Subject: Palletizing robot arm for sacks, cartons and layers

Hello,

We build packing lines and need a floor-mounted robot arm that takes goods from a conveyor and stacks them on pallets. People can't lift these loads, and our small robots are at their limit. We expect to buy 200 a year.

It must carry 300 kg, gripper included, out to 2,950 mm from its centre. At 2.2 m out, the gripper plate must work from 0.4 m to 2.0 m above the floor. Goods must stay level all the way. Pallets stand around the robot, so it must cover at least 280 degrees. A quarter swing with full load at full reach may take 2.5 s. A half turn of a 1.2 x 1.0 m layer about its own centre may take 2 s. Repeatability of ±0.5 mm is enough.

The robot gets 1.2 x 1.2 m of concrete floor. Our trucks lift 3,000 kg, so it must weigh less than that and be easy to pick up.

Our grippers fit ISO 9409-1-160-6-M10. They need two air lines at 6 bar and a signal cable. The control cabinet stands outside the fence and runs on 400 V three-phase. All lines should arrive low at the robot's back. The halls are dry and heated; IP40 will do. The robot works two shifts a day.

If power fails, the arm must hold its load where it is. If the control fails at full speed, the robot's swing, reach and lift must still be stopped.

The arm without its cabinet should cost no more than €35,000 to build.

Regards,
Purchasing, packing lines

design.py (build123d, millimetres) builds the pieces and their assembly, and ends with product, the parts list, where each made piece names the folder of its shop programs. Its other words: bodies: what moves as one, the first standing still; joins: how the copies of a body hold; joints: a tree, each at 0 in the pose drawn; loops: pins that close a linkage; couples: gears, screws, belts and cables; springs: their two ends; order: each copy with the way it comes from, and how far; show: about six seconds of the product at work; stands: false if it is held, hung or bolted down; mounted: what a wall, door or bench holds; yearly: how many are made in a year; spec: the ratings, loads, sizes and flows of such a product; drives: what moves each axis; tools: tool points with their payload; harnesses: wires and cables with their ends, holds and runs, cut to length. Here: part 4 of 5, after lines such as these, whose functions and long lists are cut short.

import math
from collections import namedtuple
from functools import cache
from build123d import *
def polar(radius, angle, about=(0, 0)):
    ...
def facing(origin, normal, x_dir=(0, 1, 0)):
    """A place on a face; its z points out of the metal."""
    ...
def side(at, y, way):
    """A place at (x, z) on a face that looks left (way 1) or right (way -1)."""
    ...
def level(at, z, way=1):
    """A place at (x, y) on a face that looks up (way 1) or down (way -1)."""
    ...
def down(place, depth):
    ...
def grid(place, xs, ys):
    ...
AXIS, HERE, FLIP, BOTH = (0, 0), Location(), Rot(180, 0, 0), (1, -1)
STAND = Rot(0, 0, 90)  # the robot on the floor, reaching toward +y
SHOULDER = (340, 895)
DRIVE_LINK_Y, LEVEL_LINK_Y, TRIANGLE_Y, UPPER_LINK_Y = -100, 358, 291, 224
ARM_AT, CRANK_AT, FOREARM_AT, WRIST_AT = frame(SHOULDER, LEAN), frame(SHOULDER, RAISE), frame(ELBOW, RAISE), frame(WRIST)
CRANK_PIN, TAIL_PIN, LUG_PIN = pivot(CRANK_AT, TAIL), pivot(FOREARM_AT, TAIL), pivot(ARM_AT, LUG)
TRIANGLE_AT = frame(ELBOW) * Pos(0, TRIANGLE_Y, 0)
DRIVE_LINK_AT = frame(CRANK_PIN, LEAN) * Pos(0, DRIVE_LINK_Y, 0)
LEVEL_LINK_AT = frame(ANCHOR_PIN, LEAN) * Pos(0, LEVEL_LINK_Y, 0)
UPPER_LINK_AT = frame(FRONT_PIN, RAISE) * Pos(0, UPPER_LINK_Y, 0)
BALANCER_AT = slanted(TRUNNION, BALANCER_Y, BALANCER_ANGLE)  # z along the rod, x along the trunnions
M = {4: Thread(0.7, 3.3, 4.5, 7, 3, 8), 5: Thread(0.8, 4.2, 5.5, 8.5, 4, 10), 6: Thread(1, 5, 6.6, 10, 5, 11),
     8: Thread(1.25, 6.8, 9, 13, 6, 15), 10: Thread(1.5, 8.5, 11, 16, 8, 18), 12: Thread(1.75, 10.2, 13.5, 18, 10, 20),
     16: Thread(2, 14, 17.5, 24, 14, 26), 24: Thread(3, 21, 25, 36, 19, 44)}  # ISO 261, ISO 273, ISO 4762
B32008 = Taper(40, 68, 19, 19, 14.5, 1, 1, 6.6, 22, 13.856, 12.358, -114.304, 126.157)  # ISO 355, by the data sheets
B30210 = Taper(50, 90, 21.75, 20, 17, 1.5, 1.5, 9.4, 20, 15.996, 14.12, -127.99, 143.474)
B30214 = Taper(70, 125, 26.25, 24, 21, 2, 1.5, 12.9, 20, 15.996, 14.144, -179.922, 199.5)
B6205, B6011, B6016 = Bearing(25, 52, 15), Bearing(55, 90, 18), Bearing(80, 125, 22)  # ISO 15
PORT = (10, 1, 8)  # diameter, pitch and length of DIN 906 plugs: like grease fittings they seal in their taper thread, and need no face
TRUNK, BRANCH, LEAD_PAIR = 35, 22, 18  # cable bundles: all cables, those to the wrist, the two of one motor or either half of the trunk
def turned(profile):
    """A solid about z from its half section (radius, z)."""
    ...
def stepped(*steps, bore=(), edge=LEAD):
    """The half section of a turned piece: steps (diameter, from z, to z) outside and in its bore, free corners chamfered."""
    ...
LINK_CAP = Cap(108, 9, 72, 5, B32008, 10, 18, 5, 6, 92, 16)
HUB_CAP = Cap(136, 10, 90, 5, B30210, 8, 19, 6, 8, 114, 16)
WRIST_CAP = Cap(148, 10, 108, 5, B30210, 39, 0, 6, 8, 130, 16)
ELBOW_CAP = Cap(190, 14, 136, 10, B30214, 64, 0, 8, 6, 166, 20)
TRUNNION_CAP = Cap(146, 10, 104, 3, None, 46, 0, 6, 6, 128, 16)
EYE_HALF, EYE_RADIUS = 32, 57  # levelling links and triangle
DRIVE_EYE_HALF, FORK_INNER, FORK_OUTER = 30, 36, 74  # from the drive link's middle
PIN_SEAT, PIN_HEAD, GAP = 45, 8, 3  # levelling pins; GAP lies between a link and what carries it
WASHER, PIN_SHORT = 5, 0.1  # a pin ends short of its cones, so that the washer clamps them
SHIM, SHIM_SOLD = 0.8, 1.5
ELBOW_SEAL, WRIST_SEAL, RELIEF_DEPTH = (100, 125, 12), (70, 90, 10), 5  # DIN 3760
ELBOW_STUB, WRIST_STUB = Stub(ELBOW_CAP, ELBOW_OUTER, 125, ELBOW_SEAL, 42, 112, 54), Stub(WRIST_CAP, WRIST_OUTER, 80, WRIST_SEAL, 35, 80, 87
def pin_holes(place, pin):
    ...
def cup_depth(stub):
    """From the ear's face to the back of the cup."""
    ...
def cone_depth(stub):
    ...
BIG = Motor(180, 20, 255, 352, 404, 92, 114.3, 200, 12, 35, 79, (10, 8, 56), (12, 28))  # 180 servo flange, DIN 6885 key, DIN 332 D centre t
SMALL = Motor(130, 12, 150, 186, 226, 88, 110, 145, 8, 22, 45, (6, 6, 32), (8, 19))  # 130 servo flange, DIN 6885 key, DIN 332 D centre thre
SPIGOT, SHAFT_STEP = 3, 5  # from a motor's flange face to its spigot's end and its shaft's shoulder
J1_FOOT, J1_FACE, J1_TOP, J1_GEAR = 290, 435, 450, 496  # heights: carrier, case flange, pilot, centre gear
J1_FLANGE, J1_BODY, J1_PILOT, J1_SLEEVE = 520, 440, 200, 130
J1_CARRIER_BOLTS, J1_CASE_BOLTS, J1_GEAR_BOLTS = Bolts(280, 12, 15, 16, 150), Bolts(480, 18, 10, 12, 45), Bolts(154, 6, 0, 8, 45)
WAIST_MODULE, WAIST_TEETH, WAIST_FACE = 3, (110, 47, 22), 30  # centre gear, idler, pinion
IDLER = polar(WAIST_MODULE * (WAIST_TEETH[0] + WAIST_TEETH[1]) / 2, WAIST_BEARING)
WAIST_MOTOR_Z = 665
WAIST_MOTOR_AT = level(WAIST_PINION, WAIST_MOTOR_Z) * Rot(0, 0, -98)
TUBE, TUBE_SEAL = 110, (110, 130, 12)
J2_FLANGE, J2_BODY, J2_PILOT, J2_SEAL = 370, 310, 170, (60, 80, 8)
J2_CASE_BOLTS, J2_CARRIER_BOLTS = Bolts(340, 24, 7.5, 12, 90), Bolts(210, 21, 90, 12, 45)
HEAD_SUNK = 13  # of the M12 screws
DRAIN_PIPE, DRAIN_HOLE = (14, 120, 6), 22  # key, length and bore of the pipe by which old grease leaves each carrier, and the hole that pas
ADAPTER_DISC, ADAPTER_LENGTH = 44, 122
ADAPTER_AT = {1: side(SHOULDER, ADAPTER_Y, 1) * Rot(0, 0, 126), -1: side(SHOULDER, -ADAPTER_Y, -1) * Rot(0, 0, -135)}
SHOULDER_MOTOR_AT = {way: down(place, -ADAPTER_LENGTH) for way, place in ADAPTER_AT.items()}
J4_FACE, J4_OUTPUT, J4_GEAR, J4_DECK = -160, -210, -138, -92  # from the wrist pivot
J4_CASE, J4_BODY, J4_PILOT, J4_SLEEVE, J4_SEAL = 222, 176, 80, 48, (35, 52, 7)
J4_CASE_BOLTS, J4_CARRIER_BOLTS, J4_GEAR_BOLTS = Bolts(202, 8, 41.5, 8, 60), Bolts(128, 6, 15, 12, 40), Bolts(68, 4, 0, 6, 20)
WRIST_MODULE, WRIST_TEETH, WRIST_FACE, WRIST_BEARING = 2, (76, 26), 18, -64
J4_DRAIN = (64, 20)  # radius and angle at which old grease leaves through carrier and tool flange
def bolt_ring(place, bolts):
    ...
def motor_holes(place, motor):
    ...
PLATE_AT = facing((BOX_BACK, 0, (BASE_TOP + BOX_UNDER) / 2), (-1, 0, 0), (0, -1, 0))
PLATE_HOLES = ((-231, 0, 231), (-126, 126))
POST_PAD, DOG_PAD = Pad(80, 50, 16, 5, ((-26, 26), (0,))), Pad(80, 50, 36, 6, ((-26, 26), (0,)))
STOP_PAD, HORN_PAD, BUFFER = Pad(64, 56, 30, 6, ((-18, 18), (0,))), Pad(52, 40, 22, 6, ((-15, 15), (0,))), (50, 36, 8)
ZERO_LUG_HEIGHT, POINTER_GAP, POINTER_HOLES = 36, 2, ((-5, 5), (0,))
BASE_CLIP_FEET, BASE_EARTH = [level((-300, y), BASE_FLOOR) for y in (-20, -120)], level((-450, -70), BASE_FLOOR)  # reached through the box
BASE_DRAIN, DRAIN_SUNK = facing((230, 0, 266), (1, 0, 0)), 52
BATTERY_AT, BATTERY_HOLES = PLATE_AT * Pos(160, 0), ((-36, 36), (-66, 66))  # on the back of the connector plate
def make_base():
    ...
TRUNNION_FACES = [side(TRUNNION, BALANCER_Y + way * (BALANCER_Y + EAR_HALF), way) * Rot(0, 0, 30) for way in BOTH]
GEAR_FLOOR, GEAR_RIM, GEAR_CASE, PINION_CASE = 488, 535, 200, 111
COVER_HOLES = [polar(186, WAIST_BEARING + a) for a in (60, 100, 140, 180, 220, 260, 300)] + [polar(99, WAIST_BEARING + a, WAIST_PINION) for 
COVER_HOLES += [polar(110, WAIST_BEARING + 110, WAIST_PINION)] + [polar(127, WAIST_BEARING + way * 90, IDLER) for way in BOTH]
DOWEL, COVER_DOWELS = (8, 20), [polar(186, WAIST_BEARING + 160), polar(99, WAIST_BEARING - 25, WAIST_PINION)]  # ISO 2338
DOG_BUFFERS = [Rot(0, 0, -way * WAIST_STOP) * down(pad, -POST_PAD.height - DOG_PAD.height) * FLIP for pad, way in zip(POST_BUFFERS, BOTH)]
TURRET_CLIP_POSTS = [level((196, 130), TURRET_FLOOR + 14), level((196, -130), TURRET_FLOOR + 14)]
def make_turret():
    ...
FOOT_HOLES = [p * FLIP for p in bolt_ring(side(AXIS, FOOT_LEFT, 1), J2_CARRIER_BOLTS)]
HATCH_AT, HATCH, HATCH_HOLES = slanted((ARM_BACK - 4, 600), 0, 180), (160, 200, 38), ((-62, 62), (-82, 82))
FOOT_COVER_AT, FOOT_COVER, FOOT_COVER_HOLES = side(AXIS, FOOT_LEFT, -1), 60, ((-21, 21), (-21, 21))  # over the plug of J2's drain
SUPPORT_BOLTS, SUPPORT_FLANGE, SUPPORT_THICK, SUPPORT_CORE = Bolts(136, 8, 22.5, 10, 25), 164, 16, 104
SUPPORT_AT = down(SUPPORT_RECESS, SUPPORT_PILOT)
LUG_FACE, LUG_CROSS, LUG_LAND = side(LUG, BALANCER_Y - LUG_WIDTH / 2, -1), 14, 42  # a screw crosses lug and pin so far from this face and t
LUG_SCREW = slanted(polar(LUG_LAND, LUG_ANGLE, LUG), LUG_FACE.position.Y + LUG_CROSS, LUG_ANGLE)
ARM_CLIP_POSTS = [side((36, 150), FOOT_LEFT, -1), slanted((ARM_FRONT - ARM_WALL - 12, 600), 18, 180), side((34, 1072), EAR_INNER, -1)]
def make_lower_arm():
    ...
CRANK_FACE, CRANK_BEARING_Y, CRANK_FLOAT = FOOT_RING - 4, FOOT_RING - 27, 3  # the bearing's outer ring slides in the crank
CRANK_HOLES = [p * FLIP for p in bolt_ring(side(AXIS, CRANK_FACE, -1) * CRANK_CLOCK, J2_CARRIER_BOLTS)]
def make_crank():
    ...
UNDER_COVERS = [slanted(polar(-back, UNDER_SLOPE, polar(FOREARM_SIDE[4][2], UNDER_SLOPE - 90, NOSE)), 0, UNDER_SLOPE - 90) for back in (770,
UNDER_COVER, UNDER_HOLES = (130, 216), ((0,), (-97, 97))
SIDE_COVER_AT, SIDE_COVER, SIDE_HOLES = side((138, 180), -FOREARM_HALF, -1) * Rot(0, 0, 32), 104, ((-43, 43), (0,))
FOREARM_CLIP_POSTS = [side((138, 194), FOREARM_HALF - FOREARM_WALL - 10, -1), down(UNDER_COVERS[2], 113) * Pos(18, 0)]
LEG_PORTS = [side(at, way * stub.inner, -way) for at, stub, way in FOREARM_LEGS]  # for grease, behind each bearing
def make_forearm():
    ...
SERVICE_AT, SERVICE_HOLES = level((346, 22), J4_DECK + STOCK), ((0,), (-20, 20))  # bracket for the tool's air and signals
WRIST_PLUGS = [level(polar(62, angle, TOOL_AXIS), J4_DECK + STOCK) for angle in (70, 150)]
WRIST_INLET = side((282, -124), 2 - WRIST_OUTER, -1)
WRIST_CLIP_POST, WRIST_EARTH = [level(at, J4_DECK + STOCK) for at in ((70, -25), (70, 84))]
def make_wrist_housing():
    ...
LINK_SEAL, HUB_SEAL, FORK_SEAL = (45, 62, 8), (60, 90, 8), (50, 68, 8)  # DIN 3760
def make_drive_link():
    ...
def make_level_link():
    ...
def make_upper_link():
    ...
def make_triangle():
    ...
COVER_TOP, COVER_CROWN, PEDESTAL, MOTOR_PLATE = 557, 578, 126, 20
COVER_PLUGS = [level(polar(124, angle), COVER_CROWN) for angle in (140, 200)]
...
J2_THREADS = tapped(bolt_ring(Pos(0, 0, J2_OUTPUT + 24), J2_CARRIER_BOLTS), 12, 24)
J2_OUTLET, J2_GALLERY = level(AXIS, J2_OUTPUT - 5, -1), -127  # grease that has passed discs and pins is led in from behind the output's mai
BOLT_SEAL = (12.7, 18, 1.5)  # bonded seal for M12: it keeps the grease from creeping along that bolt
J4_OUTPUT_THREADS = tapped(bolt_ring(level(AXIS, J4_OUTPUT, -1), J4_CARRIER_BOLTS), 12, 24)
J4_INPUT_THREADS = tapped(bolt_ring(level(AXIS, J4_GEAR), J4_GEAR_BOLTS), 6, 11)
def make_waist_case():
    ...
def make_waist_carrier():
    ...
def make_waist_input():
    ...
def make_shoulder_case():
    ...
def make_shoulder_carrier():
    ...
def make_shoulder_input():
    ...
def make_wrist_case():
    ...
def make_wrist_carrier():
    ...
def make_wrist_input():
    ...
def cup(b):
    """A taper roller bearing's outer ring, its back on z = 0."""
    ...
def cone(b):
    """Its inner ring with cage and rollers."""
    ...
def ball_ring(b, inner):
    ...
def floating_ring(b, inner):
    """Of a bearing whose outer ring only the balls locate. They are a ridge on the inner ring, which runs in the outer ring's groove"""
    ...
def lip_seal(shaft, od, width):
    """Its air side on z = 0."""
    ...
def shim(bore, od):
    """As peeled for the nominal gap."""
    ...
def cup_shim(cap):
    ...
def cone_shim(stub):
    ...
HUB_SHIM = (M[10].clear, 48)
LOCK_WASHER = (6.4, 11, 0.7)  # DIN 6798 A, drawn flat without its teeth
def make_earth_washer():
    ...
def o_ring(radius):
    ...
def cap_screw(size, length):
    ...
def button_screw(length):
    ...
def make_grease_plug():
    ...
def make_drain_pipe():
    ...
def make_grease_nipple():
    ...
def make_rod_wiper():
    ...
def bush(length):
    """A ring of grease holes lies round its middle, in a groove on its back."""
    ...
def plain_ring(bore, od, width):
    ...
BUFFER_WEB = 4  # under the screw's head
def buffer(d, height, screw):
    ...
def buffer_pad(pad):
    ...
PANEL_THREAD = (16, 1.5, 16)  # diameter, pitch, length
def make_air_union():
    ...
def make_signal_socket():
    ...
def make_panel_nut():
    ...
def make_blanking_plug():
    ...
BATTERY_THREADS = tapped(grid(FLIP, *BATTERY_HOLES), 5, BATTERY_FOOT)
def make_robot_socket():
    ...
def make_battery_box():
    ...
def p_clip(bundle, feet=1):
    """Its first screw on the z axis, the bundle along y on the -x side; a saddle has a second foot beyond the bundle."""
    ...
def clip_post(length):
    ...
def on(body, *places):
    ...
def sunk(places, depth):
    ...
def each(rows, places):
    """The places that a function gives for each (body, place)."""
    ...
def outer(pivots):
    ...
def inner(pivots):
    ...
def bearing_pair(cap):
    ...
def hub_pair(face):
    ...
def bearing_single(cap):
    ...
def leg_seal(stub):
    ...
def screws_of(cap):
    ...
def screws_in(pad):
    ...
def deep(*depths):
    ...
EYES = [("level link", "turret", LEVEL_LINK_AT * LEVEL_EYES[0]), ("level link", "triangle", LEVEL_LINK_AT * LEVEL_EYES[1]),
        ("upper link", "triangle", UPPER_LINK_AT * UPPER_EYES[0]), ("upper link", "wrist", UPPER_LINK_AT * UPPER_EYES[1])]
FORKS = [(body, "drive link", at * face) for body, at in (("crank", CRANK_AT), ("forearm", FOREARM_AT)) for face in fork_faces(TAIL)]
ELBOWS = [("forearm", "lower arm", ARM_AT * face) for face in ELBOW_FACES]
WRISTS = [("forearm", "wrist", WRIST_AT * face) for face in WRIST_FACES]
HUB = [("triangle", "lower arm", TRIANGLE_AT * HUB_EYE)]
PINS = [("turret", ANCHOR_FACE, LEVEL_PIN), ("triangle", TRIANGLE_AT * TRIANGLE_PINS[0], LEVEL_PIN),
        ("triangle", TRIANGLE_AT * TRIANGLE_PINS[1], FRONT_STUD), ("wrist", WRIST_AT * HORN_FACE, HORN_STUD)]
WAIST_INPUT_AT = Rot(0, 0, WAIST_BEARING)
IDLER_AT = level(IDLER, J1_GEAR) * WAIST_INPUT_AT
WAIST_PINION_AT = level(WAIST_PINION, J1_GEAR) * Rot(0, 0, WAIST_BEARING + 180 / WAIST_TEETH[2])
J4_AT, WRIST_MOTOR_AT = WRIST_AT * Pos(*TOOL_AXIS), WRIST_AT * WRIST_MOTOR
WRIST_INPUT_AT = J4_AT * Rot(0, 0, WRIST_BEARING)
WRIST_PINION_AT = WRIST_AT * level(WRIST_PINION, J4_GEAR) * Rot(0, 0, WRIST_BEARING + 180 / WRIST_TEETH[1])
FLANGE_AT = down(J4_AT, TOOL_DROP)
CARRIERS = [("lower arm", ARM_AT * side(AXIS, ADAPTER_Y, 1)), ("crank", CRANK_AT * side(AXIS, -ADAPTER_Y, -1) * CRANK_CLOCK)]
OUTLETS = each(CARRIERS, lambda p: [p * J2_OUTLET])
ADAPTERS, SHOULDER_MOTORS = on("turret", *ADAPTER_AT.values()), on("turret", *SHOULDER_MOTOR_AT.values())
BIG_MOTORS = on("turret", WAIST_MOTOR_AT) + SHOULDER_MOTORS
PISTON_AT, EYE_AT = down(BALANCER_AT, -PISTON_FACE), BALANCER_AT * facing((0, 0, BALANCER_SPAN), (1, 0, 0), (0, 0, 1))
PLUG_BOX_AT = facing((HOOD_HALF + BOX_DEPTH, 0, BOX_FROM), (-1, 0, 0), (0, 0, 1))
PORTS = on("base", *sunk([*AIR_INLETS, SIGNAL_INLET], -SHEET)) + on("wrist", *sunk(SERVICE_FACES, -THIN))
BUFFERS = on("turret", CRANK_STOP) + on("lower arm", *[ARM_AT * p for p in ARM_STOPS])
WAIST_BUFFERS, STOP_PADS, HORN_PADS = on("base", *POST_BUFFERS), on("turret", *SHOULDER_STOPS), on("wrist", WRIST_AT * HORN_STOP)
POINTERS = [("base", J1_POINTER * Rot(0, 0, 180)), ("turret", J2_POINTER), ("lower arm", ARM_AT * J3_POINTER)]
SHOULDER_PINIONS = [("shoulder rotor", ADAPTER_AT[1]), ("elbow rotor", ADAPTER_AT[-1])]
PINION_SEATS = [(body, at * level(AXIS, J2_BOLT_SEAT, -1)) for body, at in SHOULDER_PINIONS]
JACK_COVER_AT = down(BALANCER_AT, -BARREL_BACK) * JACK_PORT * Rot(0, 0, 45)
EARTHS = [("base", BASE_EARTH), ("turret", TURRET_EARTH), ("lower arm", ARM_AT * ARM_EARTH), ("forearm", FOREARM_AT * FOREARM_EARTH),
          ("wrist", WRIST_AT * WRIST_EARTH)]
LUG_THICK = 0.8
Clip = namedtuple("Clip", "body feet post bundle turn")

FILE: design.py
CLIPS = {"power": Clip("base", BASE_CLIP_FEET[:1], 0, LEAD_PAIR, 90), "services": Clip("base", BASE_CLIP_FEET[1:], 0, LEAD_PAIR, -90),
         "power top": Clip("turret", COVER_CLIP_POSTS[:1], 120, LEAD_PAIR, 80), "services top": Clip("turret", COVER_CLIP_POSTS[1:2], 120, LEAD_PAIR, -85),
         "deck": Clip("turret", DECK_CLIP_FEET, 120, TRUNK, -90),
         "waist": Clip("turret", COVER_CLIP_POSTS[2:], 40, LEAD_PAIR, 115), "J1": Clip("turret", [PEDESTAL_CLIP_POST], 40, LEAD_PAIR, -100),
         **{axis: Clip("turret", [ADAPTER_AT[way] * ADAPTER_CLIP_POST], 80, LEAD_PAIR, 0) for axis, way in zip(("J2", "J3"), BOTH)},
         "left": Clip("turret", TURRET_CLIP_POSTS[:1], 40, LEAD_PAIR, 195), "right": Clip("turret", TURRET_CLIP_POSTS[1:], 40, LEAD_PAIR, 165),
         "foot": Clip("lower arm", [ARM_AT * ARM_CLIP_POSTS[0]], 80, BRANCH, 0), "hatch": Clip("lower arm", [ARM_AT * ARM_CLIP_POSTS[1]], 80, BRANCH, 0),
         "fork": Clip("lower arm", [ARM_AT * ARM_CLIP_POSTS[2]], 120, BRANCH, 0),
         "root": Clip("forearm", [FOREARM_AT * FOREARM_CLIP_POSTS[0]], 80, BRANCH, 105),
         "nose": Clip("forearm", [FOREARM_AT * FOREARM_CLIP_POSTS[1]], 40, BRANCH, 0),
         "wrist": Clip("wrist", [WRIST_AT * WRIST_CLIP_POST], 80, BRANCH, 72)}
FEET = [(clip, foot) for clip in CLIPS.values() for foot in clip.feet]
POST_NAMES = {120: "Long clip post", 80: "Clip post", 40: "Short clip post"}
CLIP_NAMES = {TRUNK: "Trunk clip", BRANCH: "Branch clip", LEAD_PAIR: "Motor lead clip"}


def clip_at(clip):
    return down(clip.feet[0], -clip.post) * Rot(0, 0, clip.turn)


PLACES = {
    "Base": on("base", HERE),
    "Connector plate": on("base", PLATE_AT),
    "Zero pointer": POINTERS,
    "Cable tube": on("base", HERE),
    "Turret": on("turret", HERE),
    "Gear cover": on("turret", HERE),
    "Centre gear": on("waist input", down(WAIST_INPUT_AT, -J1_GEAR)),
    "Idler gear": on("idler", IDLER_AT),
    "Waist pinion": on("waist rotor", WAIST_PINION_AT),
    "Waist washer": on("waist rotor", WAIST_PINION_AT),
    "Idler pin": on("turret", Pos(*IDLER)),
    "Idler spacer": on("turret", down(IDLER_AT, -WAIST_FACE)),
    "Adapter": ADAPTERS,
    "Hood": SHOULDER_MOTORS,
    "Hood end": each(SHOULDER_MOTORS, deep(-HOOD_TO)),
    "Plug box": each(SHOULDER_MOTORS, lambda p: [p * PLUG_BOX_AT]),
    "Hood lug": each(SHOULDER_MOTORS, lambda p: [p * side((0, 203), way * HOOD_HALF, way) for way in BOTH]),
    "Lower arm": on("lower arm", ARM_AT),
    "Arm hatch": on("lower arm", ARM_AT * HATCH_AT),
    "Foot cover": on("lower arm", ARM_AT * FOOT_COVER_AT),
    "Support shaft": on("lower arm", ARM_AT * SUPPORT_AT),
    "Crank": on("crank", CRANK_AT),
    "Drive link": on("drive link", DRIVE_LINK_AT),
    "Drive pin": on("drive link", *[side(at, DRIVE_LINK_Y, -1) for at in (CRANK_PIN, TAIL_PIN)]),
    "Drive spacer": each(inner(FORKS), deep(FORK_OUTER - DRIVE_EYE_HALF)),
    "Forearm": on("forearm", FOREARM_AT),
    "Under cover": on("forearm", *[FOREARM_AT * p for p in UNDER_COVERS]),
    "Side cover": on("forearm", FOREARM_AT * SIDE_COVER_AT),
    "Elbow pin": inner(ELBOWS[1:]),
    "Hub shaft": inner(ELBOWS[:1]),
    "Triangle": on("triangle", TRIANGLE_AT),
    "Hub washer": each(inner(HUB), deep(HUB_CONE)),
    "Hub cap": outer(HUB),
    "Level link": on("level link", LEVEL_LINK_AT),
    "Upper link": on("upper link", UPPER_LINK_AT),
    "Anchor pin": [PINS[0][:2]],
    "Level pin": [PINS[1][:2]],
    "Front pin": [PINS[2][:2]],
    "Horn pin": [PINS[3][:2]],
    "Pin washer": each(inner(EYES), deep(LINK_CAP.spigot)),
    "Link cap": outer(EYES + FORKS),
    "Wrist housing": on("wrist", WRIST_AT),
    "Wrist pin": inner(WRISTS),
    "Wrist gear": on("wrist input", down(WRIST_INPUT_AT, -J4_GEAR)),
    "Wrist pinion": on("wrist rotor", WRIST_PINION_AT),
    "Wrist washer": on("wrist rotor", down(WRIST_PINION_AT, -WRIST_BOLT_SEAT)),
    "Tool tube": on("flange", J4_AT),
    "Tool flange": on("flange", FLANGE_AT),
    "Service bracket": on("wrist", WRIST_AT * SERVICE_AT),
    "Barrel": on("barrel", BALANCER_AT),
    "Front plate": on("barrel", down(BALANCER_AT, -BARREL_FRONT)),
    "Guide tube": on("barrel", BALANCER_AT),
    "Trunnion boss": on("barrel", *[BALANCER_AT * p for p in BARREL_FLATS]),
    "Rear cap": on("barrel", down(BALANCER_AT, -BARREL_BACK)),
    "Jack cover": on("barrel", JACK_COVER_AT),
    "Spring seat": on("barrel", down(BALANCER_AT, -BARREL_FRONT) * FLIP),
    "Trunnion pin": on("turret", *TRUNNION_FACES),
    "Balancer rod": on("rod", PISTON_AT),
    "Piston": on("rod", PISTON_AT),
    "Rod eye": on("rod", EYE_AT),
    "Lug pin": on("lower arm", ARM_AT * LUG_FACE),
    "Outer spring": on("barrel", PISTON_AT),
    "Inner spring": on("barrel", down(PISTON_AT, -INNER_SPRING.tier * SPRING_STEP)),
    "Core spring": on("barrel", down(PISTON_AT, -CORE_SPRING.tier * SPRING_STEP)),
    "Waist motor": BIG_MOTORS[:1],
    "Shoulder motor": SHOULDER_MOTORS,
    "Motor rotor": [("waist rotor", down(WAIST_PINION_AT, J1_GEAR - WAIST_MOTOR_Z)),
                    ("shoulder rotor", SHOULDER_MOTOR_AT[1]), ("elbow rotor", SHOULDER_MOTOR_AT[-1])],
    "Motor brake": BIG_MOTORS,
    "Motor encoder": each(BIG_MOTORS, deep(-BIG.brake)),
    "Wrist motor": on("wrist", WRIST_MOTOR_AT),
    "Wrist rotor": on("wrist rotor", down(WRIST_PINION_AT, J4_GEAR - J4_DECK)),
    "Wrist brake": on("wrist", WRIST_MOTOR_AT),
    "Wrist encoder": on("wrist", down(WRIST_MOTOR_AT, -SMALL.brake)),
    "Wrist plug": on("wrist", WRIST_MOTOR_AT * WRIST_SOCKETS[0]),
    "Wrist encoder plug": on("wrist", WRIST_MOTOR_AT * WRIST_SOCKETS[1]),
    "Waist power plug": on("turret", WAIST_MOTOR_AT * WAIST_SOCKETS[0]),
    "Waist encoder plug": on("turret", WAIST_MOTOR_AT * WAIST_SOCKETS[1]),
    "Waist reducer case": on("turret", HERE),
    "Waist reducer carrier": on("base", HERE),
    "Waist reducer input": on("waist input", WAIST_INPUT_AT),
    "Shoulder reducer case": ADAPTERS,
    "Shoulder reducer carrier": CARRIERS,
    "Shoulder reducer input": SHOULDER_PINIONS,
    "Wrist reducer case": on("wrist", J4_AT),
    "Wrist reducer carrier": on("flange", J4_AT),
    "Wrist reducer input": on("wrist input", WRIST_INPUT_AT),
    "Link bearing cup": each(outer(EYES), bearing_pair(LINK_CAP)) + each(outer(FORKS), bearing_single(LINK_CAP)),
    "Link bearing cone": each(inner(EYES), bearing_pair(LINK_CAP)) + each(inner(FORKS), bearing_single(LINK_CAP)),
    "Pivot bearing cup": each(outer(HUB), hub_pair) + each(outer(WRISTS), deep(cup_depth(WRIST_STUB))),
    "Pivot bearing cone": each(inner(HUB), hub_pair) + each(inner(WRISTS), deep(cup_depth(WRIST_STUB))),
    "Elbow bearing cup": each(outer(ELBOWS), deep(cup_depth(ELBOW_STUB))),
    "Elbow bearing cone": each(inner(ELBOWS), deep(cup_depth(ELBOW_STUB))),
    "Idler bearing outer ring": on("idler", IDLER_AT, down(IDLER_AT, -B6205.width)),
    "Idler bearing inner ring": on("turret", IDLER_AT, down(IDLER_AT, -B6205.width)),
    "Pinion bearing outer ring": on("turret", down(WAIST_PINION_AT, -PINION_JOURNAL)),
    "Pinion bearing inner ring": on("waist rotor", down(WAIST_PINION_AT, -PINION_JOURNAL)),
    "Link shim": each(outer(EYES + FORKS), deep(LINK_CAP.spigot)),
    "Elbow shim": each(inner(ELBOWS), deep(cone_depth(ELBOW_STUB))),
    "Wrist shim": each(inner(WRISTS), deep(cone_depth(WRIST_STUB))),
    "Hub shim": each(inner(HUB), deep(HUB_CONE + SHIM)),
    "Cover dowel": on("turret", *[level(at, GEAR_RIM - DOWEL[1] / 2) for at in COVER_DOWELS]),
    "Zero dowel": on("flange", down(FLANGE_AT * FLANGE_ZERO, DOWEL[1] / 2)),
    "Crank bearing outer ring": on("crank", side(SHOULDER, CRANK_BEARING_Y, 1)),
    "Crank bearing inner ring": on("lower arm", side(SHOULDER, CRANK_BEARING_Y, 1)),
    "Link seal": each(outer(EYES), deep(2 * EYE_HALF - 2)),
    "Fork seal": each(outer(FORKS), deep(FORK_OUTER - FORK_INNER)),
    "Hub seal": each(outer(HUB), deep(2 * EYE_HALF - 1)),
    "Elbow seal": each(outer(ELBOWS), leg_seal(ELBOW_STUB)),
    "Wrist seal": each(outer(WRISTS), leg_seal(WRIST_STUB)),
    "Input seal": each(SHOULDER_MOTORS, lambda p: [down(p, SPIGOT + 11) * FLIP]),
    "Cable tube seal": on("turret", level(AXIS, COVER_CROWN - 1, -1)),
    "Tool tube seal": on("wrist", J4_AT * level(AXIS, J4_DECK - 1, -1)),
    "Inner foot O-ring": each(on("base", level(AXIS, J1_FOOT, -1)), deep(GROOVE - CORD / 2)),
    "Outer foot O-ring": each(on("base", level(AXIS, J1_FOOT, -1)), deep(GROOVE - CORD / 2)),
    "Waist O-ring": each(on("turret", level(AXIS, J1_FACE)), deep(GROOVE - CORD / 2)),
    "Adapter O-ring": each(ADAPTERS, deep(GROOVE - CORD / 2)),
    "Carrier O-ring": each(each(CARRIERS, lambda p: [down(p, -J2_OUTPUT) * FLIP]), deep(GROOVE - CORD / 2)),
    "Wrist O-ring": each(on("wrist", down(J4_AT, -J4_FACE)), deep(GROOVE - CORD / 2)),
    "Drain O-ring": each(on("flange", J4_AT * level(polar(*J4_DRAIN), J4_OUTPUT, -1)), deep(GROOVE - CORD / 2)),
    "Long bush": on("barrel", down(BALANCER_AT, -TUBE_BACK), down(BALANCER_AT, -NOSE_BUSH)),
    "Eye bush": on("rod", down(EYE_AT, 20)),
    "Trunnion bush": on("barrel", *sunk([BALANCER_AT * p for p in BARREL_FLATS], -1)),
    "Thrust washer": on("turret", *sunk(TRUNNION_FACES, TRUNNION_SHOULDER + THRUST_WASHER[2])),
    "Rod wiper": on("barrel", down(BALANCER_AT, WIPER[2] - NOSE_END)),
    "Guide band": on("rod", down(PISTON_AT, (PISTON_THICK + GUIDE_BAND[2]) / 2)),
    "Grease nipple": on("barrel", *[BALANCER_AT * p * BOSS_NIPPLE for p in BARREL_FLATS], BALANCER_AT * GUIDE_NIPPLE, BALANCER_AT * BARREL_NIPPLE)
    + on("rod", EYE_AT * EYE_NIPPLE),
    "Buffer": BUFFERS,
    "Stop pad": STOP_PADS,
    "Horn pad": HORN_PADS,
    "Waist buffer": WAIST_BUFFERS,
    "Dog buffer": on("turret", *DOG_BUFFERS),
    "Drain pipe": OUTLETS,
    "Grease plug": on("turret", *COVER_PLUGS) + each(ADAPTERS, lambda p: [p * q for q in ADAPTER_PLUGS])
    + on("wrist", *[WRIST_AT * p for p in (*WRIST_PLUGS, WRIST_INLET)]) + on("flange", FLANGE_AT * FLANGE_DRAIN) + on("base", down(BASE_DRAIN, 4))
    + each(OUTLETS, deep(-DRAIN_PIPE[1])) + on("forearm", *[FOREARM_AT * p for p in LEG_PORTS]),
    "Robot socket": on("base", SOCKET_AT),
    "Battery box": on("base", BATTERY_AT * FLIP),
    "Air union": [PORTS[k] for k in (0, 1, 3, 4)],
    "Signal socket": PORTS[2::3],
    "Panel nut": [(body, down(p, SHEET if body == "base" else THIN) * FLIP) for body, p in PORTS],
    "Blanking plug": each(SHOULDER_MOTORS, lambda p: [p * PLUG_BOX_AT * facing((BOX_TO - BOX_FROM, y, z), (1, 0, 0)) for y, z in BOX_PORTS]),
    "Long clip post": [(c.body, foot) for c, foot in FEET if c.post == 120],
    "Clip post": [(c.body, foot) for c, foot in FEET if c.post == 80],
    "Short clip post": [(c.body, foot) for c, foot in FEET if c.post == 40],
    "Trunk clip": [(c.body, clip_at(c)) for c in CLIPS.values() if c.bundle == TRUNK],
    "Branch clip": [(c.body, clip_at(c)) for c in CLIPS.values() if c.bundle == BRANCH],
    "Motor lead clip": [(c.body, clip_at(c)) for c in CLIPS.values() if c.bundle == LEAD_PAIR],
    "Clip screw": [(c.body, down(foot, -c.post - 2.2)) for c, foot in FEET],
    "Earth washer": each(EARTHS, deep(-LUG_THICK)),
    "Earth screw": each(EARTHS, deep(-LUG_THICK - LOCK_WASHER[2])),
    "Waist carrier screw": on("base", *bolt_ring(level(AXIS, J1_TOP - 38), J1_CARRIER_BOLTS)),
    "Waist case screw": on("turret", *bolt_ring(level(AXIS, J1_FACE - 22, -1), J1_CASE_BOLTS)),
    "Centre gear screw": on("waist input", *bolt_ring(down(WAIST_INPUT_AT, -J1_GEAR - WAIST_FACE), J1_GEAR_BOLTS)),
    "Gear cover screw": on("turret", *[level(at, COVER_TOP - 8) for at in COVER_HOLES]),
    "Motor screw": each(BIG_MOTORS, lambda p: motor_holes(down(p, -BIG.plate), BIG)),
    "Adapter screw": each(ADAPTERS, lambda p: bolt_ring(down(p, 13 - ADAPTER_DISC), J2_CASE_BOLTS)),
    "Foot screw": on("lower arm", *sunk([ARM_AT * p for p in FOOT_HOLES], HEAD_SUNK)),
    "Crank screw": on("crank", *sunk([CRANK_AT * p for p in CRANK_HOLES], HEAD_SUNK)),
    "Support screw": on("lower arm", *bolt_ring(down(ARM_AT * SUPPORT_AT, 10 - SUPPORT_THICK), SUPPORT_BOLTS)),
    "Elbow cap screw": each(inner(ELBOWS), screws_of(ELBOW_CAP)),
    "Hub cap screw": each(outer(HUB), screws_of(HUB_CAP)),
    "Wrist cap screw": each(inner(WRISTS), screws_of(WRIST_CAP)),
    "Trunnion screw": each(on("turret", *TRUNNION_FACES), screws_of(TRUNNION_CAP)),
    "Link cap screw": each(outer(EYES + FORKS), screws_of(LINK_CAP)),

    "Pin head screw": [(body, p) for body, face, pin in PINS for p in pin_holes(down(face, 5 - PIN_HEAD), pin)],
    "Pin end screw": each(inner(EYES), deep(LINK_CAP.spigot - WASHER)) + each(inner(HUB), deep(HUB_CONE - WASHER)),
    "Wrist case screw": on("wrist", *bolt_ring(J4_AT * level(AXIS, J4_OUTPUT + 13, -1), J4_CASE_BOLTS)),
    "Flange screw": on("flange", *bolt_ring(down(FLANGE_AT * FLIP, 13), J4_CARRIER_BOLTS)),
    "Wrist gear screw": on("wrist input", *bolt_ring(down(WRIST_INPUT_AT, 7 - J4_GEAR - WRIST_FACE), J4_GEAR_BOLTS)),
    "Wrist motor screw": on("wrist", *motor_holes(down(WRIST_MOTOR_AT, -SMALL.plate), SMALL)),
    "Pointer screw": each(POINTERS, lambda p: grid(down(p, -SHEET), *POINTER_HOLES)),
    "Jack cover screw": each(on("barrel", JACK_COVER_AT), screws_of(JACK_CAP)),
    "Pad screw": each(on("turret", *DOG_BUFFERS), screws_in(DOG_PAD)) + each(STOP_PADS, screws_in(STOP_PAD)) + each(HORN_PADS, screws_in(HORN_PAD)),
    "Buffer screw": each(BUFFERS, deep(-BUFFER_WEB)),
    "Waist buffer screw": each(WAIST_BUFFERS, screws_in(POST_PAD)),
    "Plate screw": on("base", *sunk(grid(PLATE_AT, *PLATE_HOLES) + grid(SOCKET_AT, *SOCKET_HOLES), -SHEET)),
    "Battery box screw": on("base", *grid(down(BATTERY_AT, -SHEET), *BATTERY_HOLES)),
    "Hatch screw": on("lower arm", *grid(down(ARM_AT * HATCH_AT, -SHEET), *HATCH_HOLES)),
    "Foot cover screw": on("lower arm", *grid(down(ARM_AT * FOOT_COVER_AT, -SHEET), *FOOT_COVER_HOLES)),
    "Under cover screw": on("forearm", *[q for p in UNDER_COVERS for q in grid(down(FOREARM_AT * p, -SHEET), *UNDER_HOLES)]),
    "Side cover screw": on("forearm", *grid(down(FOREARM_AT * SIDE_COVER_AT, -SHEET), *SIDE_HOLES)),
    "Bracket screw": on("wrist", *grid(down(WRIST_AT * SERVICE_AT, -THIN), *SERVICE_HOLES)),
    "Hood screw": each(SHOULDER_MOTORS, lambda p: [down(p * q, -SHEET) for q in HOOD_SCREWS]),
    "Waist pinion bolt": on("waist rotor", down(WAIST_PINION_AT, -WAIST_BOLT_SEAT) * FLIP),
    "Shoulder pinion bolt": each(PINION_SEATS, deep(-BOLT_SEAL[2])),
    "Bonded washer": PINION_SEATS,
    "Wrist pinion bolt": on("wrist rotor", down(WRIST_PINION_AT, -WRIST_BOLT_SEAT) * FLIP),
    "Lug screw": on("lower arm", ARM_AT * LUG_SCREW),
}


def placed(name, piece):
    return [STAND * place * piece for _, place in PLACES[name]]


if __name__ == "__main__":
    assembly = Compound(children=[
        *placed("Base", make_base()),  # Base
        *placed("Connector plate", make_connector_plate()),  # Connector plate
        *placed("Zero pointer", make_zero_pointer()),  # Zero pointer
        *placed("Cable tube", make_cable_tube()),  # Cable tube
        *placed("Turret", make_turret()),  # Turret
        *placed("Gear cover", make_gear_cover()),  # Gear cover
        *placed("Centre gear", make_centre_gear()),  # Centre gear
        *placed("Idler gear", make_idler_gear()),  # Idler gear
        *placed("Waist pinion", make_waist_pinion()),  # Waist pinion
        *placed("Waist washer", make_waist_washer()),  # Waist washer
        *placed("Idler pin", make_idler_pin()),  # Idler pin
        *placed("Idler spacer", make_idler_spacer()),  # Idler spacer
        *placed("Adapter", make_adapter()),  # Adapter
        *placed("Hood", make_hood()),  # Hood
        *placed("Hood end", make_hood_end()),  # Hood end
        *placed("Plug box", make_plug_box()),  # Plug box
        *placed("Hood lug", make_hood_lug()),  # Hood lug
        *placed("Lower arm", make_lower_arm()),  # Lower arm
        *placed("Arm hatch", make_arm_hatch()),  # Arm hatch
        *placed("Foot cover", make_foot_cover()),  # Foot cover
        *placed("Support shaft", make_support_shaft()),  # Support shaft
        *placed("Crank", make_crank()),  # Crank
        *placed("Drive link", make_drive_link()),  # Drive link
        *placed("Drive pin", make_drive_pin()),  # Drive pin
        *placed("Drive spacer", make_drive_spacer()),  # Drive spacer
        *placed("Forearm", make_forearm()),  # Forearm
        *placed("Under cover", make_under_cover()),  # Under cover
        *placed("Side cover", make_side_cover()),  # Side cover
        *placed("Elbow pin", make_elbow_pin()),  # Elbow pin
        *placed("Hub shaft", make_hub_shaft()),  # Hub shaft
        *placed("Triangle", make_triangle()),  # Triangle
        *placed("Hub washer", make_hub_washer()),  # Hub washer
        *placed("Hub cap", make_hub_cap()),  # Hub cap
        *placed("Level link", make_level_link()),  # Level link
        *placed("Upper link", make_upper_link()),  # Upper link
        *placed("Anchor pin", make_level_pin()),  # Anchor pin
        *placed("Level pin", make_level_pin()),  # Level pin
        *placed("Front pin", make_front_pin()),  # Front pin
        *placed("Horn pin", make_horn_pin()),  # Horn pin
        *placed("Pin washer", make_pin_washer()),  # Pin washer
        *placed("Link cap", make_link_cap()),  # Link cap
        *placed("Wrist housing", make_wrist_housing()),  # Wrist housing
        *placed("Wrist pin", make_wrist_pin()),  # Wrist pin
        *placed("Wrist gear", make_wrist_gear()),  # Wrist gear
        *placed("Wrist pinion", make_wrist_pinion()),  # Wrist pinion
        *placed("Wrist washer", make_wrist_washer()),  # Wrist washer
        *placed("Tool tube", make_tool_tube()),  # Tool tube
        *placed("Tool flange", make_tool_flange()),  # Tool flange
        *placed("Service bracket", make_service_bracket()),  # Service bracket
        *placed("Barrel", make_barrel()),  # Barrel
        *placed("Front plate", make_front_plate()),  # Front plate
        *placed("Guide tube", make_guide_tube()),  # Guide tube
        *placed("Trunnion boss", make_trunnion_boss()),  # Trunnion boss
        *placed("Rear cap", make_rear_cap()),  # Rear cap
        *placed("Jack cover", make_jack_cover()),  # Jack cover
        *placed("Spring seat", make_spring_seat()),  # Spring seat
        *placed("Trunnion pin", make_trunnion_pin()),  # Trunnion pin
        *placed("Balancer rod", make_balancer_rod()),  # Balancer rod
        *placed("Piston", make_piston()),  # Piston
        *placed("Rod eye", make_rod_eye()),  # Rod eye
        *placed("Lug pin", make_lug_pin()),  # Lug pin
        *placed("Outer spring", make_outer_spring()),  # Outer spring
        *placed("Inner spring", make_inner_spring()),  # Inner spring
        *placed("Core spring", make_core_spring()),  # Core spring
        *placed("Waist motor", make_waist_motor()),  # Waist motor
        *placed("Shoulder motor", make_shoulder_motor()),  # Shoulder motor
        *placed("Motor rotor", make_big_rotor()),  # Motor rotor
        *placed("Motor brake", make_big_brake()),  # Motor brake
        *placed("Motor encoder", make_encoder()),  # Motor encoder
        *placed("Wrist motor", make_wrist_motor()),  # Wrist motor
        *placed("Wrist rotor", make_wrist_rotor()),  # Wrist rotor
        *placed("Wrist brake", make_wrist_brake()),  # Wrist brake
        *placed("Wrist encoder", make_encoder()),  # Wrist encoder
        *placed("Wrist plug", motor_plug(23)),  # Wrist plug
        *placed("Wrist encoder plug", motor_plug(17)),  # Wrist encoder plug
        *placed("Waist power plug", motor_plug(23)),  # Waist power plug
        *placed("Waist encoder plug", motor_plug(17)),  # Waist encoder plug
        *placed("Waist reducer case", make_waist_case()),  # Waist reducer case
        *placed("Waist reducer carrier", make_waist_carrier()),  # Waist reducer carrier
        *placed("Waist reducer input", make_waist_input()),  # Waist reducer input
        *placed("Shoulder reducer case", make_shoulder_case()),  # Shoulder reducer case
        *placed("Shoulder reducer carrier", make_shoulder_carrier()),  # Shoulder reducer carrier
        *placed("Shoulder reducer input", make_shoulder_input()),  # Shoulder reducer input
        *placed("Wrist reducer case", make_wrist_case()),  # Wrist reducer case
        *placed("Wrist reducer carrier", make_wrist_carrier()),  # Wrist reducer carrier
        *placed("Wrist reducer input", make_wrist_input()),  # Wrist reducer input
        *placed("Link bearing cup", cup(B32008)),  # Link bearing cup
        *placed("Link bearing cone", cone(B32008)),  # Link bearing cone
        *placed("Pivot bearing cup", cup(B30210)),  # Pivot bearing cup
        *placed("Pivot bearing cone", cone(B30210)),  # Pivot bearing cone
        *placed("Elbow bearing cup", cup(B30214)),  # Elbow bearing cup
        *placed("Elbow bearing cone", cone(B30214)),  # Elbow bearing cone
        *placed("Idler bearing outer ring", ball_ring(B6205, False)),  # Idler bearing outer ring
        *placed("Idler bearing inner ring", ball_ring(B6205, True)),  # Idler bearing inner ring
        *placed("Pinion bearing outer ring", floating_ring(B6011, False)),  # Pinion bearing outer ring
        *placed("Pinion bearing inner ring", floating_ring(B6011, True)),  # Pinion bearing inner ring
        *placed("Link shim", shim(*cup_shim(LINK_CAP))),  # Link shim
        *placed("Elbow shim", shim(*cone_shim(ELBOW_STUB))),  # Elbow shim
        *placed("Wrist shim", shim(*cone_shim(WRIST_STUB))),  # Wrist shim
        *placed("Hub shim", shim(*HUB_SHIM)),  # Hub shim
        *placed("Cover dowel", turned(stepped((DOWEL[0], 0, DOWEL[1])))),  # Cover dowel
        *placed("Zero dowel", turned(stepped((DOWEL[0], 0, DOWEL[1])))),  # Zero dowel
        *placed("Crank bearing outer ring", floating_ring(B6016, False)),  # Crank bearing outer ring
        *placed("Crank bearing inner ring", floating_ring(B6016, True)),  # Crank bearing inner ring
        *placed("Link seal", lip_seal(*LINK_SEAL)),  # Link seal
        *placed("Fork seal", lip_seal(*FORK_SEAL)),  # Fork seal
        *placed("Hub seal", lip_seal(*HUB_SEAL)),  # Hub seal
        *placed("Elbow seal", lip_seal(*ELBOW_SEAL)),  # Elbow seal
        *placed("Wrist seal", lip_seal(*WRIST_SEAL)),  # Wrist seal
        *placed("Input seal", lip_seal(*J2_SEAL)),  # Input seal
        *placed("Cable tube seal", lip_seal(*TUBE_SEAL)),  # Cable tube seal
        *placed("Tool tube seal", lip_seal(*J4_SEAL)),  # Tool tube seal
        *placed("Inner foot O-ring", o_ring(J1_FOOT_RINGS[0])),  # Inner foot O-ring
        *placed("Outer foot O-ring", o_ring(J1_FOOT_RINGS[1])),  # Outer foot O-ring
        *placed("Waist O-ring", o_ring(J1_RING)),  # Waist O-ring
        *placed("Adapter O-ring", o_ring(J2_RING)),  # Adapter O-ring
        *placed("Carrier O-ring", o_ring(J2_OUTPUT_RING)),  # Carrier O-ring
        *placed("Wrist O-ring", o_ring(J4_RING)),  # Wrist O-ring
        *placed("Drain O-ring", o_ring(J4_DRAIN_RING)),  # Drain O-ring
        *placed("Long bush", bush(40)),  # Long bush
        *placed("Eye bush", bush(40)),  # Eye bush
        *placed("Trunnion bush", bush(20)),  # Trunnion bush
        *placed("Thrust washer", plain_ring(*THRUST_WASHER)),  # Thrust washer
        *placed("Rod wiper", make_rod_wiper()),  # Rod wiper
        *placed("Guide band", plain_ring(*GUIDE_BAND)),  # Guide band
        *placed("Grease nipple", make_grease_nipple()),  # Grease nipple
        *placed("Buffer", buffer(*BUFFER)),  # Buffer
        *placed("Stop pad", buffer_pad(STOP_PAD)),  # Stop pad
        *placed("Horn pad", buffer_pad(HORN_PAD)),  # Horn pad
        *placed("Waist buffer", buffer_pad(POST_PAD)),  # Waist buffer
        *placed("Dog buffer", buffer_pad(DOG_PAD)),  # Dog buffer
        *placed("Drain pipe", make_drain_pipe()),  # Drain pipe
        *placed("Grease plug", make_grease_plug()),  # Grease plug
        *placed("Robot socket", make_robot_socket()),  # Robot socket
        *placed("Battery box", make_battery_box()),  # Battery box
        *placed("Air union", make_air_union()),  # Air union
        *placed("Signal socket", make_signal_socket()),  # Signal socket
        *placed("Panel nut", make_panel_nut()),  # Panel nut
        *placed("Blanking plug", make_blanking_plug()),  # Blanking plug
        *placed("Long clip post", clip_post(120)),  # Long clip post
        *placed("Clip post", clip_post(80)),  # Clip post
        *placed("Short clip post", clip_post(40)),  # Short clip post
        *placed("Trunk clip", p_clip(TRUNK, 2)),  # Trunk clip
        *placed("Branch clip", p_clip(BRANCH)),  # Branch clip
        *placed("Motor lead clip", p_clip(LEAD_PAIR)),  # Motor lead clip
        *placed("Clip screw", cap_screw(6, 12)),  # Clip screw
        *placed("Earth washer", make_earth_washer()),  # Earth washer
        *placed("Earth screw", cap_screw(6, 12)),  # Earth screw
        *placed("Waist carrier screw", cap_screw(*J1_CARRIER_BOLTS[3:])),  # Waist carrier screw
        *placed("Waist case screw", cap_screw(*J1_CASE_BOLTS[3:])),  # Waist case screw
        *placed("Centre gear screw", cap_screw(*J1_GEAR_BOLTS[3:])),  # Centre gear screw
        *placed("Gear cover screw", cap_screw(8, 30)),  # Gear cover screw
        *placed("Motor screw", cap_screw(12, 40)),  # Motor screw
        *placed("Adapter screw", cap_screw(*J2_CASE_BOLTS[3:])),  # Adapter screw
        *placed("Foot screw", cap_screw(12, 140)),  # Foot screw
        *placed("Crank screw", cap_screw(*J2_CARRIER_BOLTS[3:])),  # Crank screw
        *placed("Support screw", cap_screw(*SUPPORT_BOLTS[3:])),  # Support screw
        *placed("Elbow cap screw", cap_screw(ELBOW_CAP.screw, ELBOW_CAP.screw_length)),  # Elbow cap screw
        *placed("Hub cap screw", cap_screw(HUB_CAP.screw, HUB_CAP.screw_length)),  # Hub cap screw
        *placed("Wrist cap screw", cap_screw(WRIST_CAP.screw, WRIST_CAP.screw_length)),  # Wrist cap screw
        *placed("Trunnion screw", cap_screw(TRUNNION_CAP.screw, TRUNNION_CAP.screw_length)),  # Trunnion screw
        *placed("Link cap screw", cap_screw(LINK_CAP.screw, LINK_CAP.screw_length)),  # Link cap screw
        *placed("Pin head screw", cap_screw(5, 16)),  # Pin head screw
        *placed("Pin end screw", cap_screw(10, 25)),  # Pin end screw
        *placed("Wrist case screw", cap_screw(*J4_CASE_BOLTS[3:])),  # Wrist case screw
        *placed("Flange screw", cap_screw(*J4_CARRIER_BOLTS[3:])),  # Flange screw
        *placed("Wrist gear screw", cap_screw(*J4_GEAR_BOLTS[3:])),  # Wrist gear screw
        *placed("Wrist motor screw", cap_screw(8, 25)),  # Wrist motor screw
        *placed("Pointer screw", cap_screw(4, 8)),  # Pointer screw
        *placed("Jack cover screw", cap_screw(JACK_CAP.screw, JACK_CAP.screw_length)),  # Jack cover screw
        *placed("Pad screw", cap_screw(6, 12)),  # Pad screw
        *placed("Buffer screw", cap_screw(8, 16)),  # Buffer screw
        *placed("Waist buffer screw", button_screw(12)),  # Waist buffer screw
        *placed("Plate screw", button_screw(12)),  # Plate screw
        *placed("Battery box screw", button_screw(12)),  # Battery box screw
        *placed("Hatch screw", button_screw(12)),  # Hatch screw
        *placed("Foot cover screw", button_screw(12)),  # Foot cover screw
        *placed("Under cover screw", button_screw(12)),  # Under cover screw
        *placed("Side cover screw", button_screw(12)),  # Side cover screw
        *placed("Bracket screw", button_screw(10)),  # Bracket screw
        *placed("Hood screw", button_screw(16)),  # Hood screw
        *placed("Waist pinion bolt", cap_screw(12, 110)),  # Waist pinion bolt
        *placed("Shoulder pinion bolt", cap_screw(12, 90)),  # Shoulder pinion bolt
        *placed("Bonded washer", plain_ring(*BOLT_SEAL)),  # Bonded washer
        *placed("Wrist pinion bolt", cap_screw(8, 20)),  # Wrist pinion bolt
        *placed("Lug screw", cap_screw(8, 80)),  # Lug screw
    ])

# ---------------------------------------------------------------- pieces
RED, BLACK, BLACKENED, BRIGHT, AMBER, GREEN = "#f01c1c paint", "#1e1e20 paint", "blackened steel", "ground steel", "#c8741a plastic", "#2f7a4f plastic"
IRON, GREY_IRON, C45, S355, ALLOY = "ductile iron", "cast iron", "steel C45", "structural steel S355", "alloy steel 42CrMo4"
GEAR_STEEL, SHEET_STEEL, SHEET_ALUMINIUM = "case-hardening steel 16MnCr5", "steel DC01", "aluminium 5052-H32"
CAST_ALUMINIUM = "aluminium A356"
BIG_MOTOR = "AC servo motor, 180 flange, 7.5 kW 400 V 16 A, 36 N m at 2000 rpm, with 24 V spring brake of 72 N m and absolute encoder"
SMALL_MOTOR = "AC servo motor, 130 flange, 3 kW 400 V 7 A, 9.5 N m at 3000 rpm, with 24 V spring brake of 16 N m and absolute encoder"
J1_RATIO, J2_RATIO, J4_RATIO = 37.34, 171, 32.54
J1_REDUCER = f"hollow cycloidal reducer with main bearings and seal, {J1_FLANGE} flange, {J1_RATIO} to 1, 4900 N m"
J2_REDUCER = f"cycloidal reducer with main bearings, seal and input pinion, {J2_FLANGE} flange, {J2_RATIO} to 1, 5390 N m"
J4_REDUCER = f"hollow cycloidal reducer with main bearings and seal, {J4_CASE} case, {J4_RATIO} to 1, 490 N m"


def point(place, *at):
    return [round(v, 3) for v in (place * Pos(*(at or (0, 0, 0)))).position]


def heading(place, *way):
    return [round(v, 6) for v in (place * Pos(*(way or (0, 0, 1)))).position - place.position]


def world(place, *at):
    return point(STAND * place, *at)


def toward(place, *way):
    return heading(STAND * place, *way)


def made(folder, material, finish):
    return {"folder": folder, "material": material, "finish": finish}


def bought(name, finish, grams, material="steel", threads=()):
    return {"bought": name, "finish": finish, "material": material, "grams": grams, **({"threads": threads} if threads else {})}


def thread(male, d, z0, z1, pitch=None, place=HERE):
    return {"male": male, "d": d, "pitch": pitch or M[d].pitch, "from": point(place, 0, 0, z0), "to": point(place, 0, 0, z1)}


def female(holes):
    return [thread(False, hole.d, 0, -hole.depth, place=hole.place) for hole in holes]


def screw(size, length, standard="ISO4762"):
    return {"bought": f"{standard} M{size}x{length}", "finish": BLACKENED}


def bearing(name, b, grams):
    return bought(f"{name}, {b.bore} x {b.od} x {b.width}", BRIGHT, grams, "bearing steel 100Cr6")


def seal(shaft, od, width):
    return bought(f"rotary shaft seal {shaft} x {od} x {width}, type A, nbr", "black rubber", round((od ** 2 - shaft ** 2) * width / 580), "rubber")


def peel_shim(bore, od):
    return bought(f"laminated peel shim {bore:g} x {od:g}, sold {SHIM_SOLD} thick in layers of 0.05, peeled to fit",
                  BRIGHT, round((od ** 2 - bore ** 2) * SHIM / 162, 1))


def plug(d, finish):
    name, grams = {23: ("motor plug, 5 + PE, 28 A 630 V", 130), 17: ("signal plug, 8 poles, 3.6 A 60 V", 60)}[d]
    return bought(f"M{d} {name}, coated metal shell, gland with screen clamp", finish, grams, "zinc", [thread(False, d, 0, -PLUG_THREAD, 1)])


def pad_of(pad):
    return bought(f"polyurethane buffer pad {pad.length} x {pad.width} x {pad.height}, 95 Shore A", AMBER, round(math.prod(pad[:3]) / 870), "TPU")


def standoff(length):
    return bought(f"hexagon spacer bolt M6 x {length}, male and female", BLACKENED, round(1.13 * length),
                  threads=[thread(True, 6, 0, -10), thread(False, 6, length, length - 14)])


PANEL_MALE = [thread(True, PANEL_THREAD[0], 0, -PANEL_THREAD[2], PANEL_THREAD[1])]
PIECES = {
    "Base": made("base", IRON, BLACK),
    "Connector plate": made("connector_plate", SHEET_STEEL, BLACK),
    "Zero pointer": made("zero_pointer", SHEET_STEEL, BLACKENED),
    "Cable tube": made("cable_tube", S355, BLACKENED),
    "Turret": made("turret", IRON, RED),
    "Gear cover": made("gear_cover", GREY_IRON, RED),
    "Centre gear": made("centre_gear", GEAR_STEEL, BRIGHT),
    "Idler gear": made("idler_gear", GEAR_STEEL, BRIGHT),
    "Waist pinion": made("waist_pinion", GEAR_STEEL, BRIGHT),
    "Waist washer": made("waist_washer", ALLOY, BLACKENED),
    "Idler pin": made("idler_pin", ALLOY, BRIGHT),
    "Idler spacer": made("idler_spacer", C45, BRIGHT),
    "Adapter": made("adapter", GREY_IRON, BLACK),
    "Hood": made("hood", "aluminium 6063-T6", BLACK),
    "Hood end": made("hood_end", SHEET_ALUMINIUM, BLACK),
    "Plug box": made("plug_box", SHEET_ALUMINIUM, BLACK),
    "Hood lug": made("hood_lug", SHEET_STEEL, BLACK),
    "Lower arm": made("lower_arm", IRON, RED),
    "Arm hatch": made("arm_hatch", SHEET_STEEL, BLACK),
    "Foot cover": made("foot_cover", SHEET_STEEL, BLACK),
    "Support shaft": made("support_shaft", ALLOY, BLACKENED),
    "Crank": made("crank", IRON, RED),
    "Drive link": made("drive_link", IRON, RED),
    "Drive pin": made("drive_pin", ALLOY, BRIGHT),
    "Drive spacer": made("drive_spacer", C45, BRIGHT),
    "Forearm": made("forearm", CAST_ALUMINIUM, RED),
    "Under cover": made("under_cover", SHEET_STEEL, BLACK),
    "Side cover": made("side_cover", SHEET_STEEL, BLACK),
    "Elbow pin": made("elbow_pin", ALLOY, BLACKENED),
    "Hub shaft": made("hub_shaft", ALLOY, BLACKENED),
    "Triangle": made("triangle", IRON, BLACK),
    "Hub washer": made("hub_washer", C45, BLACKENED),
    "Hub cap": made("hub_cap", C45, BLACKENED),
    "Level link": made("level_link", IRON, BLACK),
    "Upper link": made("upper_link", IRON, BLACK),
    "Anchor pin": made("level_pin", ALLOY, RED),
    "Level pin": made("level_pin", ALLOY, BLACK),
    "Front pin": made("front_pin", ALLOY, BLACKENED),
    "Horn pin": made("horn_pin", ALLOY, BLACKENED),
    "Pin washer": made("pin_washer", C45, BLACKENED),
    "Link cap": made("link_cap", C45, BLACKENED),
    "Wrist housing": made("wrist_housing", CAST_ALUMINIUM, RED),
    "Wrist pin": made("wrist_pin", ALLOY, BLACKENED),
    "Wrist gear": made("wrist_gear", GEAR_STEEL, BRIGHT),
    "Wrist pinion": made("wrist_pinion", GEAR_STEEL, BRIGHT),
    "Wrist washer": made("wrist_washer", ALLOY, BLACKENED),
    "Tool tube": made("tool_tube", S355, BLACKENED),
    "Tool flange": made("tool_flange", C45, BLACKENED),
    "Service bracket": made("service_bracket", SHEET_STEEL, BLACK),
    "Barrel": made("barrel", S355, BLACK),
    "Front plate": made("front_plate", S355, BLACK),
    "Guide tube": made("guide_tube", S355, BLACK),
    "Trunnion boss": made("trunnion_boss", S355, BLACK),
    "Rear cap": made("rear_cap", S355, BLACK),
    "Jack cover": made("jack_cover", S355, BLACK),
    "Spring seat": made("spring_seat", S355, BLACK),
    "Trunnion pin": made("trunnion_pin", ALLOY, BLACKENED),
    "Balancer rod": made("balancer_rod", ALLOY, "chrome"),
    "Piston": made("piston", C45, BLACKENED),
    "Rod eye": made("rod_eye", C45, BLACKENED),
    "Lug pin": made("lug_pin", ALLOY, BRIGHT),
    "Outer spring": made("outer_spring", "spring steel", BLACKENED),
    "Inner spring": made("inner_spring", "spring steel", BLACKENED),
    "Core spring": made("core_spring", "spring steel", BLACKENED),
    "Waist motor": bought(BIG_MOTOR, BLACK, 26000, threads=[thread(True, d, 0, -PLUG_THREAD, 1, p) for p, d in zip(WAIST_SOCKETS, PLUG_LENGTHS)]),
    "Shoulder motor": bought(BIG_MOTOR, BLACK, 26000, threads=female(tapped(sunk(HOOD_SCREWS, HOOD_WALL), 5, 11))),
    "Motor rotor": bought(BIG_MOTOR, BRIGHT, 11000, threads=female(shaft_thread(BIG))),
    "Motor brake": bought(BIG_MOTOR, BRIGHT, 5000),
    "Motor encoder": bought(BIG_MOTOR, "green plastic", 60),
    "Wrist motor": bought(SMALL_MOTOR, BLACK, 7500, threads=[thread(True, d, 0, -PLUG_THREAD, 1, p) for p, d in zip(WRIST_SOCKETS, PLUG_LENGTHS)]),
    "Wrist rotor": bought(SMALL_MOTOR, BRIGHT, 3200, threads=female(shaft_thread(SMALL))),
    "Wrist brake": bought(SMALL_MOTOR, BRIGHT, 850),
    "Wrist encoder": bought(SMALL_MOTOR, "green plastic", 60),
    "Wrist plug": plug(23, GREEN),
    "Wrist encoder plug": plug(17, GREEN),
    "Waist power plug": plug(23, "black plastic"),
    "Waist encoder plug": plug(17, "black plastic"),
    "Waist reducer case": bought(J1_REDUCER, BRIGHT, 55000),
    "Waist reducer carrier": bought(J1_REDUCER, BRIGHT, 95000),
    "Waist reducer input": bought(J1_REDUCER, BRIGHT, 6000, threads=female(J1_INPUT_THREADS)),
    "Shoulder reducer case": bought(J2_REDUCER, BRIGHT, 26000),
    "Shoulder reducer carrier": bought(J2_REDUCER, BRIGHT, 48000, threads=[*female(J2_THREADS), thread(False, PORT[0], 0, -10, PORT[1], J2_OUTLET)]),
    "Shoulder reducer input": bought(J2_REDUCER, BRIGHT, 2000),
    "Wrist reducer case": bought(J4_REDUCER, BRIGHT, 5900),
    "Wrist reducer carrier": bought(J4_REDUCER, BRIGHT, 8000, threads=female(J4_OUTPUT_THREADS)),
    "Wrist reducer input": bought(J4_REDUCER, BRIGHT, 700, threads=female(J4_INPUT_THREADS)),
    "Link bearing cup": bearing("taper roller bearing 32008", B32008, 89),
    "Link bearing cone": bearing("taper roller bearing 32008", B32008, 181),
    "Pivot bearing cup": bearing("taper roller bearing 30210", B30210, 180),
    "Pivot bearing cone": bearing("taper roller bearing 30210", B30210, 360),
    "Elbow bearing cup": bearing("taper roller bearing 30214", B30214, 420),
    "Elbow bearing cone": bearing("taper roller bearing 30214", B30214, 830),
    "Idler bearing outer ring": {"bought": "BEARING 6205"},
    "Idler bearing inner ring": {"bought": "BEARING 6205"},
    "Pinion bearing outer ring": bearing("ball bearing 6011 C3", B6011, 250),
    "Pinion bearing inner ring": bearing("ball bearing 6011 C3", B6011, 135),
    "Link shim": peel_shim(*cup_shim(LINK_CAP)),
    "Elbow shim": peel_shim(*cone_shim(ELBOW_STUB)),
    "Wrist shim": peel_shim(*cone_shim(WRIST_STUB)),
    "Hub shim": peel_shim(*HUB_SHIM),
    "Cover dowel": {"bought": f"ISO2338 {DOWEL[0]}x{DOWEL[1]}"},
    "Zero dowel": {"bought": f"ISO2338 {DOWEL[0]}x{DOWEL[1]}"},
    "Crank bearing outer ring": bearing("sealed ball bearing 6016-2RS C4", B6016, 560),
    "Crank bearing inner ring": bearing("sealed ball bearing 6016-2RS C4", B6016, 300),
    "Link seal": seal(*LINK_SEAL),
    "Fork seal": seal(*FORK_SEAL),
    "Hub seal": seal(*HUB_SEAL),
    "Elbow seal": seal(*ELBOW_SEAL),
    "Wrist seal": seal(*WRIST_SEAL),
    "Input seal": seal(*J2_SEAL),
    "Cable tube seal": seal(*TUBE_SEAL),
    "Tool tube seal": seal(*J4_SEAL),
    "Inner foot O-ring": {"bought": f"ORING {2 * J1_FOOT_RINGS[0] - 3:g}x3"},
    "Outer foot O-ring": {"bought": f"ORING {2 * J1_FOOT_RINGS[1] - 3:g}x3"},
    "Waist O-ring": {"bought": f"ORING {2 * J1_RING - 3:g}x3"},
    "Adapter O-ring": {"bought": f"ORING {2 * J2_RING - 3:g}x3"},
    "Carrier O-ring": {"bought": f"ORING {2 * J2_OUTPUT_RING - 3:g}x3"},
    "Wrist O-ring": {"bought": f"ORING {2 * J4_RING - 3:g}x3"},
    "Drain O-ring": {"bought": f"ORING {2 * J4_DRAIN_RING - 3:g}x3"},
    "Long bush": bought("wrapped bronze bush 40 x 44 x 40 with grease holes", "bronze", 88, "phosphor bronze"),
    "Eye bush": bought("wrapped bronze bush 40 x 44 x 40 with grease holes and dust lips", "bronze", 88, "phosphor bronze"),
    "Trunnion bush": bought("wrapped bronze bush 40 x 44 x 20 with grease holes and dust lips", "bronze", 44, "phosphor bronze"),
    "Thrust washer": bought("bronze thrust washer 40 x 60 x 2", "bronze", 27, "phosphor bronze"),
    "Rod wiper": bought("metal-cased rod wiper 40 x 50 x 5, nbr", "black rubber", 8, "rubber"),
    "Guide band": {**bought("PTFE piston guide band 9.7 x 1.5, cut from the roll", "#5a4632 plastic", 26, "PTFE"), "flexible": True},
    "Grease nipple": bought("grease nipple DIN 71412 A M6", "zinc steel", 3, threads=[thread(True, 6, 0, -5)]),
    "Buffer": bought(f"polyurethane buffer {BUFFER[0]} x {BUFFER[1]}, 95 Shore A", AMBER, 76, "TPU"),
    "Stop pad": pad_of(STOP_PAD),
    "Horn pad": pad_of(HORN_PAD),
    "Waist buffer": pad_of(POST_PAD),
    "Dog buffer": pad_of(DOG_PAD),
    "Drain pipe": bought(f"hexagon grease extension M10 x 1, male and female, {DRAIN_PIPE[1]} long", "zinc steel", 130,
                         threads=[thread(True, PORT[0], 0, -PORT[2], PORT[1]), thread(False, PORT[0], DRAIN_PIPE[1], DRAIN_PIPE[1] - 10, PORT[1])]),
    "Grease plug": bought("taper plug DIN 906 M10 x 1", BLACKENED, 4, threads=[thread(True, PORT[0], 2, 2 - PORT[2], PORT[1])]),
    "Robot socket": bought("heavy-duty modular panel socket, 12 x 35 A 500 V, 8 + 32 x 10 A, earth bar with screen clamp",
                           "black plastic", 620, "aluminium A380", female(tapped(grid(HERE, *SOCKET_HOLES), 5, 9))),
    "Battery box": bought("encoder battery box with two 3.6 V primary cells and four M5 inserts", "black plastic", 160, "ABS", female(BATTERY_THREADS)),

    "Air union": bought("bulkhead push-in union for 8 mm hose, M16 x 1.5", "chrome", 45, "brass C360", PANEL_MALE),
    "Signal socket": bought("round panel connector, 6 poles, 30 V 2 A, M16 x 1.5", GREEN, 16, "PA6", PANEL_MALE),
    "Panel nut": bought("brass lock nut M16 x 1.5", "chrome", 9, "brass C360", [thread(False, PANEL_THREAD[0], 0, 5, PANEL_THREAD[1])]),
    "Blanking plug": bought("rubber blanking grommet 40", "black rubber", 8, "rubber"),
    "Long clip post": standoff(120),
    "Clip post": standoff(80),
    "Short clip post": standoff(40),
    "Trunk clip": bought(f"saddle cable clamp {TRUNK} mm, rubber-lined steel, 2 x M6", "black rubber", 24),
    "Branch clip": bought(f"cable clamp {BRANCH} mm, rubber-lined steel, M6", "black rubber", 16),
    "Motor lead clip": bought(f"cable clamp {LEAD_PAIR} mm, rubber-lined steel, M6", "black rubber", 16),
    "Clip screw": screw(6, 12),
    "Earth washer": bought("serrated lock washer DIN 6798 A 6.4", "zinc steel", 0.4),
    "Earth screw": {**screw(6, 12), "finish": "zinc steel"},
    "Waist carrier screw": screw(*J1_CARRIER_BOLTS[3:]),
    "Waist case screw": screw(*J1_CASE_BOLTS[3:]),
    "Centre gear screw": screw(*J1_GEAR_BOLTS[3:]),
    "Gear cover screw": screw(8, 30),
